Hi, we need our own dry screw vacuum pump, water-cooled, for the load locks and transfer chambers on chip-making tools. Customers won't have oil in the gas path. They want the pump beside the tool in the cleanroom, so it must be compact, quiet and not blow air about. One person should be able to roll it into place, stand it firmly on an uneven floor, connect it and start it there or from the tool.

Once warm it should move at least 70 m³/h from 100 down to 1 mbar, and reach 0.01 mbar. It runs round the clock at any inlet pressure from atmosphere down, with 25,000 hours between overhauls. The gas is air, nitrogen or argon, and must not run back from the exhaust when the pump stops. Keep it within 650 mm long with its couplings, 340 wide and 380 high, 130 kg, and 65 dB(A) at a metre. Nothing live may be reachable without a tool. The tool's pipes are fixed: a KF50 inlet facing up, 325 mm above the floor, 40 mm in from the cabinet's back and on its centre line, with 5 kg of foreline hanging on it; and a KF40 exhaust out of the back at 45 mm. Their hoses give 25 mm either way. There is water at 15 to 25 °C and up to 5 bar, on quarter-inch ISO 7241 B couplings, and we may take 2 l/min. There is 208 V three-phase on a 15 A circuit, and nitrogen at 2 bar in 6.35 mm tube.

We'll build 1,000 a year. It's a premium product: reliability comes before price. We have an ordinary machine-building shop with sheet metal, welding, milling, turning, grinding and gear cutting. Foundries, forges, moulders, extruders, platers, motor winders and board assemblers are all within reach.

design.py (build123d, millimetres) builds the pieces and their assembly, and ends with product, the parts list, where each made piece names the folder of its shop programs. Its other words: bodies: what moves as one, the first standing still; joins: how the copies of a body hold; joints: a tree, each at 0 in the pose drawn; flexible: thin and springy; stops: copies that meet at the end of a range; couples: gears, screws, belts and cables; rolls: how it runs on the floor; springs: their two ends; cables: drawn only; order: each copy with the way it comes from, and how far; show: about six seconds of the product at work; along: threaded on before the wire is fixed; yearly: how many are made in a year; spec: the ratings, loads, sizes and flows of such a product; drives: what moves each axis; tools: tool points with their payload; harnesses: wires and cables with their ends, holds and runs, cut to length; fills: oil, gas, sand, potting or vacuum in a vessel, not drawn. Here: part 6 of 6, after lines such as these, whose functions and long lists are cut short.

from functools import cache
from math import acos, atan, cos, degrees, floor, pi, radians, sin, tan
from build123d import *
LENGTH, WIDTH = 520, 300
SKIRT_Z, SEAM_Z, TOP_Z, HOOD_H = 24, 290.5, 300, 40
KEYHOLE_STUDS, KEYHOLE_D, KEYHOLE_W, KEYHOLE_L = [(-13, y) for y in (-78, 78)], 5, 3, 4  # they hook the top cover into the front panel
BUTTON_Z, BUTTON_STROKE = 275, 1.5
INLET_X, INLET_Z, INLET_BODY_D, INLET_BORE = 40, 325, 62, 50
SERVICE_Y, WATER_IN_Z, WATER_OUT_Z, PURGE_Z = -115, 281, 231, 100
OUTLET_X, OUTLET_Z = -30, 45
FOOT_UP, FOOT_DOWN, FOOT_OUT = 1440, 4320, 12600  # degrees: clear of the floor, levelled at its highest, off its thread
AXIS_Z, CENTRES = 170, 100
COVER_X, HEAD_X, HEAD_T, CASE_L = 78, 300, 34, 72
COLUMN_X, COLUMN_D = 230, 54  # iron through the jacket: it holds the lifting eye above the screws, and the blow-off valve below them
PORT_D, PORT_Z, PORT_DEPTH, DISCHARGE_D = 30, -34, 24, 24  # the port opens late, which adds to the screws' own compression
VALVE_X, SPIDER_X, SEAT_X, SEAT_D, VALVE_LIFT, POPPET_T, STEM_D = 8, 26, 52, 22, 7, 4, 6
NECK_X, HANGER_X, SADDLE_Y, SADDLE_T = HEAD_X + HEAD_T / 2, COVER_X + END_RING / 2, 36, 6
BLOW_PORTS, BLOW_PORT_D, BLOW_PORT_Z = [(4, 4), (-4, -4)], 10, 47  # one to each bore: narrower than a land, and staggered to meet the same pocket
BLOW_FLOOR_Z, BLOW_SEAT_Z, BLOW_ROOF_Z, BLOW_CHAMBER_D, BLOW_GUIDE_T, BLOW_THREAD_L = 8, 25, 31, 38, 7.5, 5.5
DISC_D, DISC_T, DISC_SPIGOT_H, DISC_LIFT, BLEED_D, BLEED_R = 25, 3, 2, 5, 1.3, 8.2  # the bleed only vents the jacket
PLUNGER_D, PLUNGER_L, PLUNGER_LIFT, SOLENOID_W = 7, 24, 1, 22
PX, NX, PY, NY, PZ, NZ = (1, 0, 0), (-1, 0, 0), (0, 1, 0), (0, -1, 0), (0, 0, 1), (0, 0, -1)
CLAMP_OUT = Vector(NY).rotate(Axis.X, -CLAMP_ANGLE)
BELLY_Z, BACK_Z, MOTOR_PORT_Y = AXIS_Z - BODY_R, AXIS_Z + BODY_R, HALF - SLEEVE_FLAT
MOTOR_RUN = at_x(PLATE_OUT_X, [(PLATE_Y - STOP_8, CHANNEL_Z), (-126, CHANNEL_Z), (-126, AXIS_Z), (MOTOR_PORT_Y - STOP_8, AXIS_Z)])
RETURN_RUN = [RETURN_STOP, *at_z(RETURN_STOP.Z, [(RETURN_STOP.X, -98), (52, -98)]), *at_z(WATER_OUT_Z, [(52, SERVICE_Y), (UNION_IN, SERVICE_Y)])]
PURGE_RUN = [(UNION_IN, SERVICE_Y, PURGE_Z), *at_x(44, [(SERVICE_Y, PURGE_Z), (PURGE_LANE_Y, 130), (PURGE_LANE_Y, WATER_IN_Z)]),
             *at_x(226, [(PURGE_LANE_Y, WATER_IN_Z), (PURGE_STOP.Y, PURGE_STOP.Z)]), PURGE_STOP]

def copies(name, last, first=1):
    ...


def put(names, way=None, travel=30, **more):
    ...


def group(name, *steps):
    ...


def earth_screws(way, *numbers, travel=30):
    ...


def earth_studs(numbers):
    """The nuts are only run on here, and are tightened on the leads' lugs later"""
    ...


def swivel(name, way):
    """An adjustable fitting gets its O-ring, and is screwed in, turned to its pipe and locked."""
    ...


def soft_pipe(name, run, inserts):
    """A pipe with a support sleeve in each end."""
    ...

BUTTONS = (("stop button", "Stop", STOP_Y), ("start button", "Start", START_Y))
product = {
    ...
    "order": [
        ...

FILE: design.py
        group("silencer", put("Valve body-1"), put("Silencer core-1", PX), put("Silencer baffle-1", PX, 125), put("Silencer baffle-2", PX, 35),
              put("Silencer shell-1", PX, 200), put(["Blow-off neck-1", "Silencer hanger-1"], PZ), put("Silencer bellows-1", PX), put("@header", PX),
              put("@check valve", NX, 55), put(["Neck O-ring-1", "Blow-off O-ring-1"], PZ)),
        put("@silencer", NZ, 90),
        put(copies("Silencer screw", 4), NZ, 95),
        *[put(copies(name, 2), NZ, 95) for name in ("Hanger bush", "Hanger screw")],
        # Drive and pipes
        put("@purge valve", PZ, 40),
        put(copies("Purge valve screw", 2), PZ, 50),
        put("Gallery pipe-1", NY, 125),
        *[put(name, [*CLAMP_OUT]) for name in ("Bypass clamp-1", "Bypass clamp screw-1")],
        put("Bypass pipe-1", path=[[12, 0, 0], [0, -60, 60]]),
        soft_pipe("Motor", MOTOR_RUN, copies("Water pipe insert", 2)),
        soft_pipe("Return", RETURN_RUN, copies("Water pipe insert", 4, 3)),
        soft_pipe("Purge", PURGE_RUN, copies("Purge pipe insert", 2)),
        put("@return pipe", path=[[0, -15, 0], [0, 0, 70]]),
        put(copies("Shelf pillar", 4), PZ, 200),
        put(copies("Pillar screw", 4), NZ, 95),
        *[step for k in range(1, 5) for step in (
            group(f"foot {k}", put([f"Levelling foot-{k}", f"Foot pad-{k}"]), put(f"Foot lock nut-{k}", PZ, 60)), put(f"@foot {k}", NZ, 85))],
        group("drive", put("Drive shelf-1"), put(copies("Control standoff", 4), NZ), put(copies("Choke stud", 4) + copies("Chute stud", 2), PZ),
              put("Cold plate-1", PZ), put(copies("Cold plate screw", 4), PZ),
              put(["Link choke-1", "Link choke coil-1"], NZ), put(copies("Choke nut", 4), NZ, 60), put("Tie mount-3", NZ, 60),
              put("Drip chute-1", NZ, 80), put(copies("Chute nut", 2), NZ, 80),
              put("Cold plate plug-1", PY, 105), put("Cold plate plug-2", PX), *swivel("Flow switch-1", NX), put("Tube connector-1", NY, 70),
              put("Cable tray-1", PZ), put(copies("Tray screw", 2), PZ), *earth_screws(NX, 1), *earth_screws(PX, 2), *earth_screws(PZ, *range(3, 8)),
              put(["Power module-1", "Bridge rectifier-1", *copies("Inverter post", 4)], PZ),
              put([*copies("Power module screw", 2), "Rectifier screw-1"], PZ),
              put(["Inverter board-1", "Control board-1"], PZ), put(copies("Board screw", 8), PZ)),
        put("@drive", PZ, 95),
        put(copies("Shelf screw", 4), PZ, 45),
        put("@motor pipe", NY, 125),
        put("Splash guard-1", NY, 70),
        put(copies("Splash guard screw", 2), PZ),
        put("Flow regulator-1", NX),
        put("Supply pipe-1", path=[[-15, 0, 0], [0, 0, 40]]),
        put("@purge pipe", path=[[-15, 0, 0], [0, 0, 12], [0, -25, 0], [0, 0, 200]]),
        put(copies("Pipe clip", 2), PZ),
        # Cabinet
        group("rear panel", put("Rear panel-1"), *earth_studs([1, 2, 3]),
              put(copies("Power inlet nut", 4), PX), put(copies("Exhaust guard nut", 2), PX), put(copies("Top cover nut", 2), NZ, 10),
              put("Side panel nut-1", PY), put("Side panel nut-2", NY), put(copies("Tie mount", 2), NY),
              put("Union plate-1", path=[[2, 0, 0], [0, 15, -5], [30, 0, 0]]),
              put([*copies("Water union", 2), "Purge union-1"], PX, 60), put(copies("Union nut", 3), NX, 35),
              *[step for k, name in enumerate(("Water coupling socket-1", "Water coupling nipple-1", "Purge fitting-1"), 1) for step in (
                  group(f"coupling {k}", put(name), put(f"Union seal-{k}", PX)), put(f"@coupling {k}", NX))],
              put(["Power inlet-1", "Interlock socket-1"], NX), put(copies("Power inlet screw", 4), NX), put("Interlock socket nut-1", PX),
              put(["Main breaker-1", "Breaker handle-1"], PX, 45), put(copies("Breaker screw", 2), NX),
              put(["Host socket-1", "Serial socket-1"], PX, 55), put(copies("Jack post", 4), NX)),
        put("@rear panel", NX, 85),
        put(copies("Rear panel screw", 2), NX),
        put("Exhaust guard-1", NX, 60),
        put(copies("Exhaust guard screw", 2), NX),
        group("front panel", put("Front panel-1"), put("Front bracket-1", NX), *earth_studs([8]),
              put("Side panel nut-3", PY), put("Side panel nut-4", NY),
              *[put([f"{piece} switch-1", f"{piece} button-1"], PX) for _, piece, _ in BUTTONS], put(["Stop switch nut-1", "Start switch nut-1"], NX)),
        put("@front panel", PX, 40),
        *[put(f"Bracket screw-{k}", path=[[0, 0, 15], [-18, 0, 0], [0, s * 40, 0]]) for k, s in ((1, -1), (2, 1))],
        group("top cover", put("Top cover-1"), *earth_studs([4]), put(copies("Keyhole stud", 2), PZ)),
        group("top", put("Hood-1"), *earth_studs([7]),
              *[put([f"Hood nut-{k}", f"Hood nut-{k + 2}"], path=[[0, 0, 5], [0, s * 20, 0], [0, 0, -20]]) for k, s in ((1, 1), (2, -1))],
              put("@top cover", NZ), put(copies("Hood screw", 4), NZ)),
        group("inlet", put("Inlet flange-1"), put("Inlet O-ring-1", in_place="opened")),
        put("Inlet screen-1", PZ, 40),
        put("@inlet", PZ, 40),
        put("@top", path=[[KEYHOLE_L, 0, 0], [0, 0, 12], [16, 0, 0], [0, 0, 60]]),
        put(copies("Top cover screw", 2), PZ),
        *[step for k, way, inside in ((1, NY, PY), (2, PY, NY)) for step in (
            group(f"side {k}", put(f"Side panel-{k}"), *earth_studs([4 + k]), put(f"Side lining-{k}", inside)),
            put(f"@side {k}", way), put(copies("Side panel screw", 4 * k, 4 * k - 3), way))],
    ],
    "show": [
        {"move": {f"lock nut {k}": -FOOT_UP for k in range(1, 5)}, "seconds": 0.3},
        {"move": {f"foot {k}": FOOT_UP for k in range(1, 5)}, "seconds": 0.5},
        {"move": {"roll": -120}, "seconds": 0.8},
        {"move": {f"foot {k}": 0 for k in range(1, 5)}, "seconds": 0.5},
        {"move": {f"lock nut {k}": 0 for k in range(1, 5)}, "seconds": 0.3},
        {"move": {"start button": BUTTON_STROKE}, "seconds": 0.2},
        {"move": {"start button": 0, "drive rotor": 180, "check valve": VALVE_LIFT, "blow-off valve": VALVE_LIFT, "purge valve": PLUNGER_LIFT}, "seconds": 0.6},
        {"move": {"drive rotor": 1620, "blow-off valve": 0, "water valve": DISC_LIFT}, "seconds": 2.5, "steady": True},
        {"move": {"stop button": BUTTON_STROKE, "drive rotor": 1740}, "seconds": 0.2, "steady": True},
        {"move": {"stop button": 0, "drive rotor": 1800, "check valve": 0, "water valve": 0, "purge valve": 0}, "seconds": 0.4},
    ],
    "spec": {
        "size": [580, WIDTH, TOP_Z + HOOD_H],
        "grams": 115000,
        "mates": [["Inlet flange-1", "KF50 flange", [INLET_X, 0, INLET_Z], PZ], ["Outlet flange-1", "KF40 flange", [OUTLET_X, 0, OUTLET_Z], NX]],
        "vacuum": ["Inlet flange-1", "Inlet cover-1", "Housing-1", "Head plate-1"],
        "wetted": ["Inlet flange-1", "Inlet cover-1", "Housing-1", "Head plate-1", "Drive rotor-1", "Driven rotor-1", *copies("Bearing support", 2),
                   "Inlet screen-1", "Silencer shell-1", "Valve body-1", "Valve poppet-1", "Outlet flange-1"],
        "meets": ["air", "N2", "Ar"],
        "mbar": 0.01,  # the rating, warm
        "bar": 5,  # cooling water
        "range_c": [15, 90],
        "rpm": 3000,
        "volts": 208,
        "watts": 1500,
        "loads": [{"joint": "drive rotor", "newton_metres": 6}],
        "flows": [
            {"of": "water", "bar": 5, "in": [-40, SERVICE_Y, WATER_IN_Z], "out": [-55, SERVICE_Y, WATER_OUT_Z], "open": {"water valve": DISC_LIFT}, "bore": 5},
            {"of": "nitrogen", "bar": 2, "in": [-50, SERVICE_Y, PURGE_Z], "out": [NECK_X, 0, AXIS_Z],
             "open": {"purge valve": PLUNGER_LIFT}, "shut": {"purge valve": 0}},
            {"of": "air", "bar": 0.2, "in": [HEAD_X + 10, 0, AXIS_Z + PORT_Z], "out": [OUTLET_X + 5, 0, OUTLET_Z],
             "open": {"check valve": VALVE_LIFT}, "shut": {"check valve": 0}},
            {"of": "air", "bar": 1, "in": [COLUMN_X + BLOW_PORTS[0][0], BLOW_PORTS[0][1], BELLY_Z + BLOW_ROOF_Z + 2], "out": [OUTLET_X + 5, 0, OUTLET_Z],
             "open": {"blow-off valve": VALVE_LIFT, "check valve": VALVE_LIFT}, "shut": {"blow-off valve": 0, "check valve": 0}},
        ],
    },
}
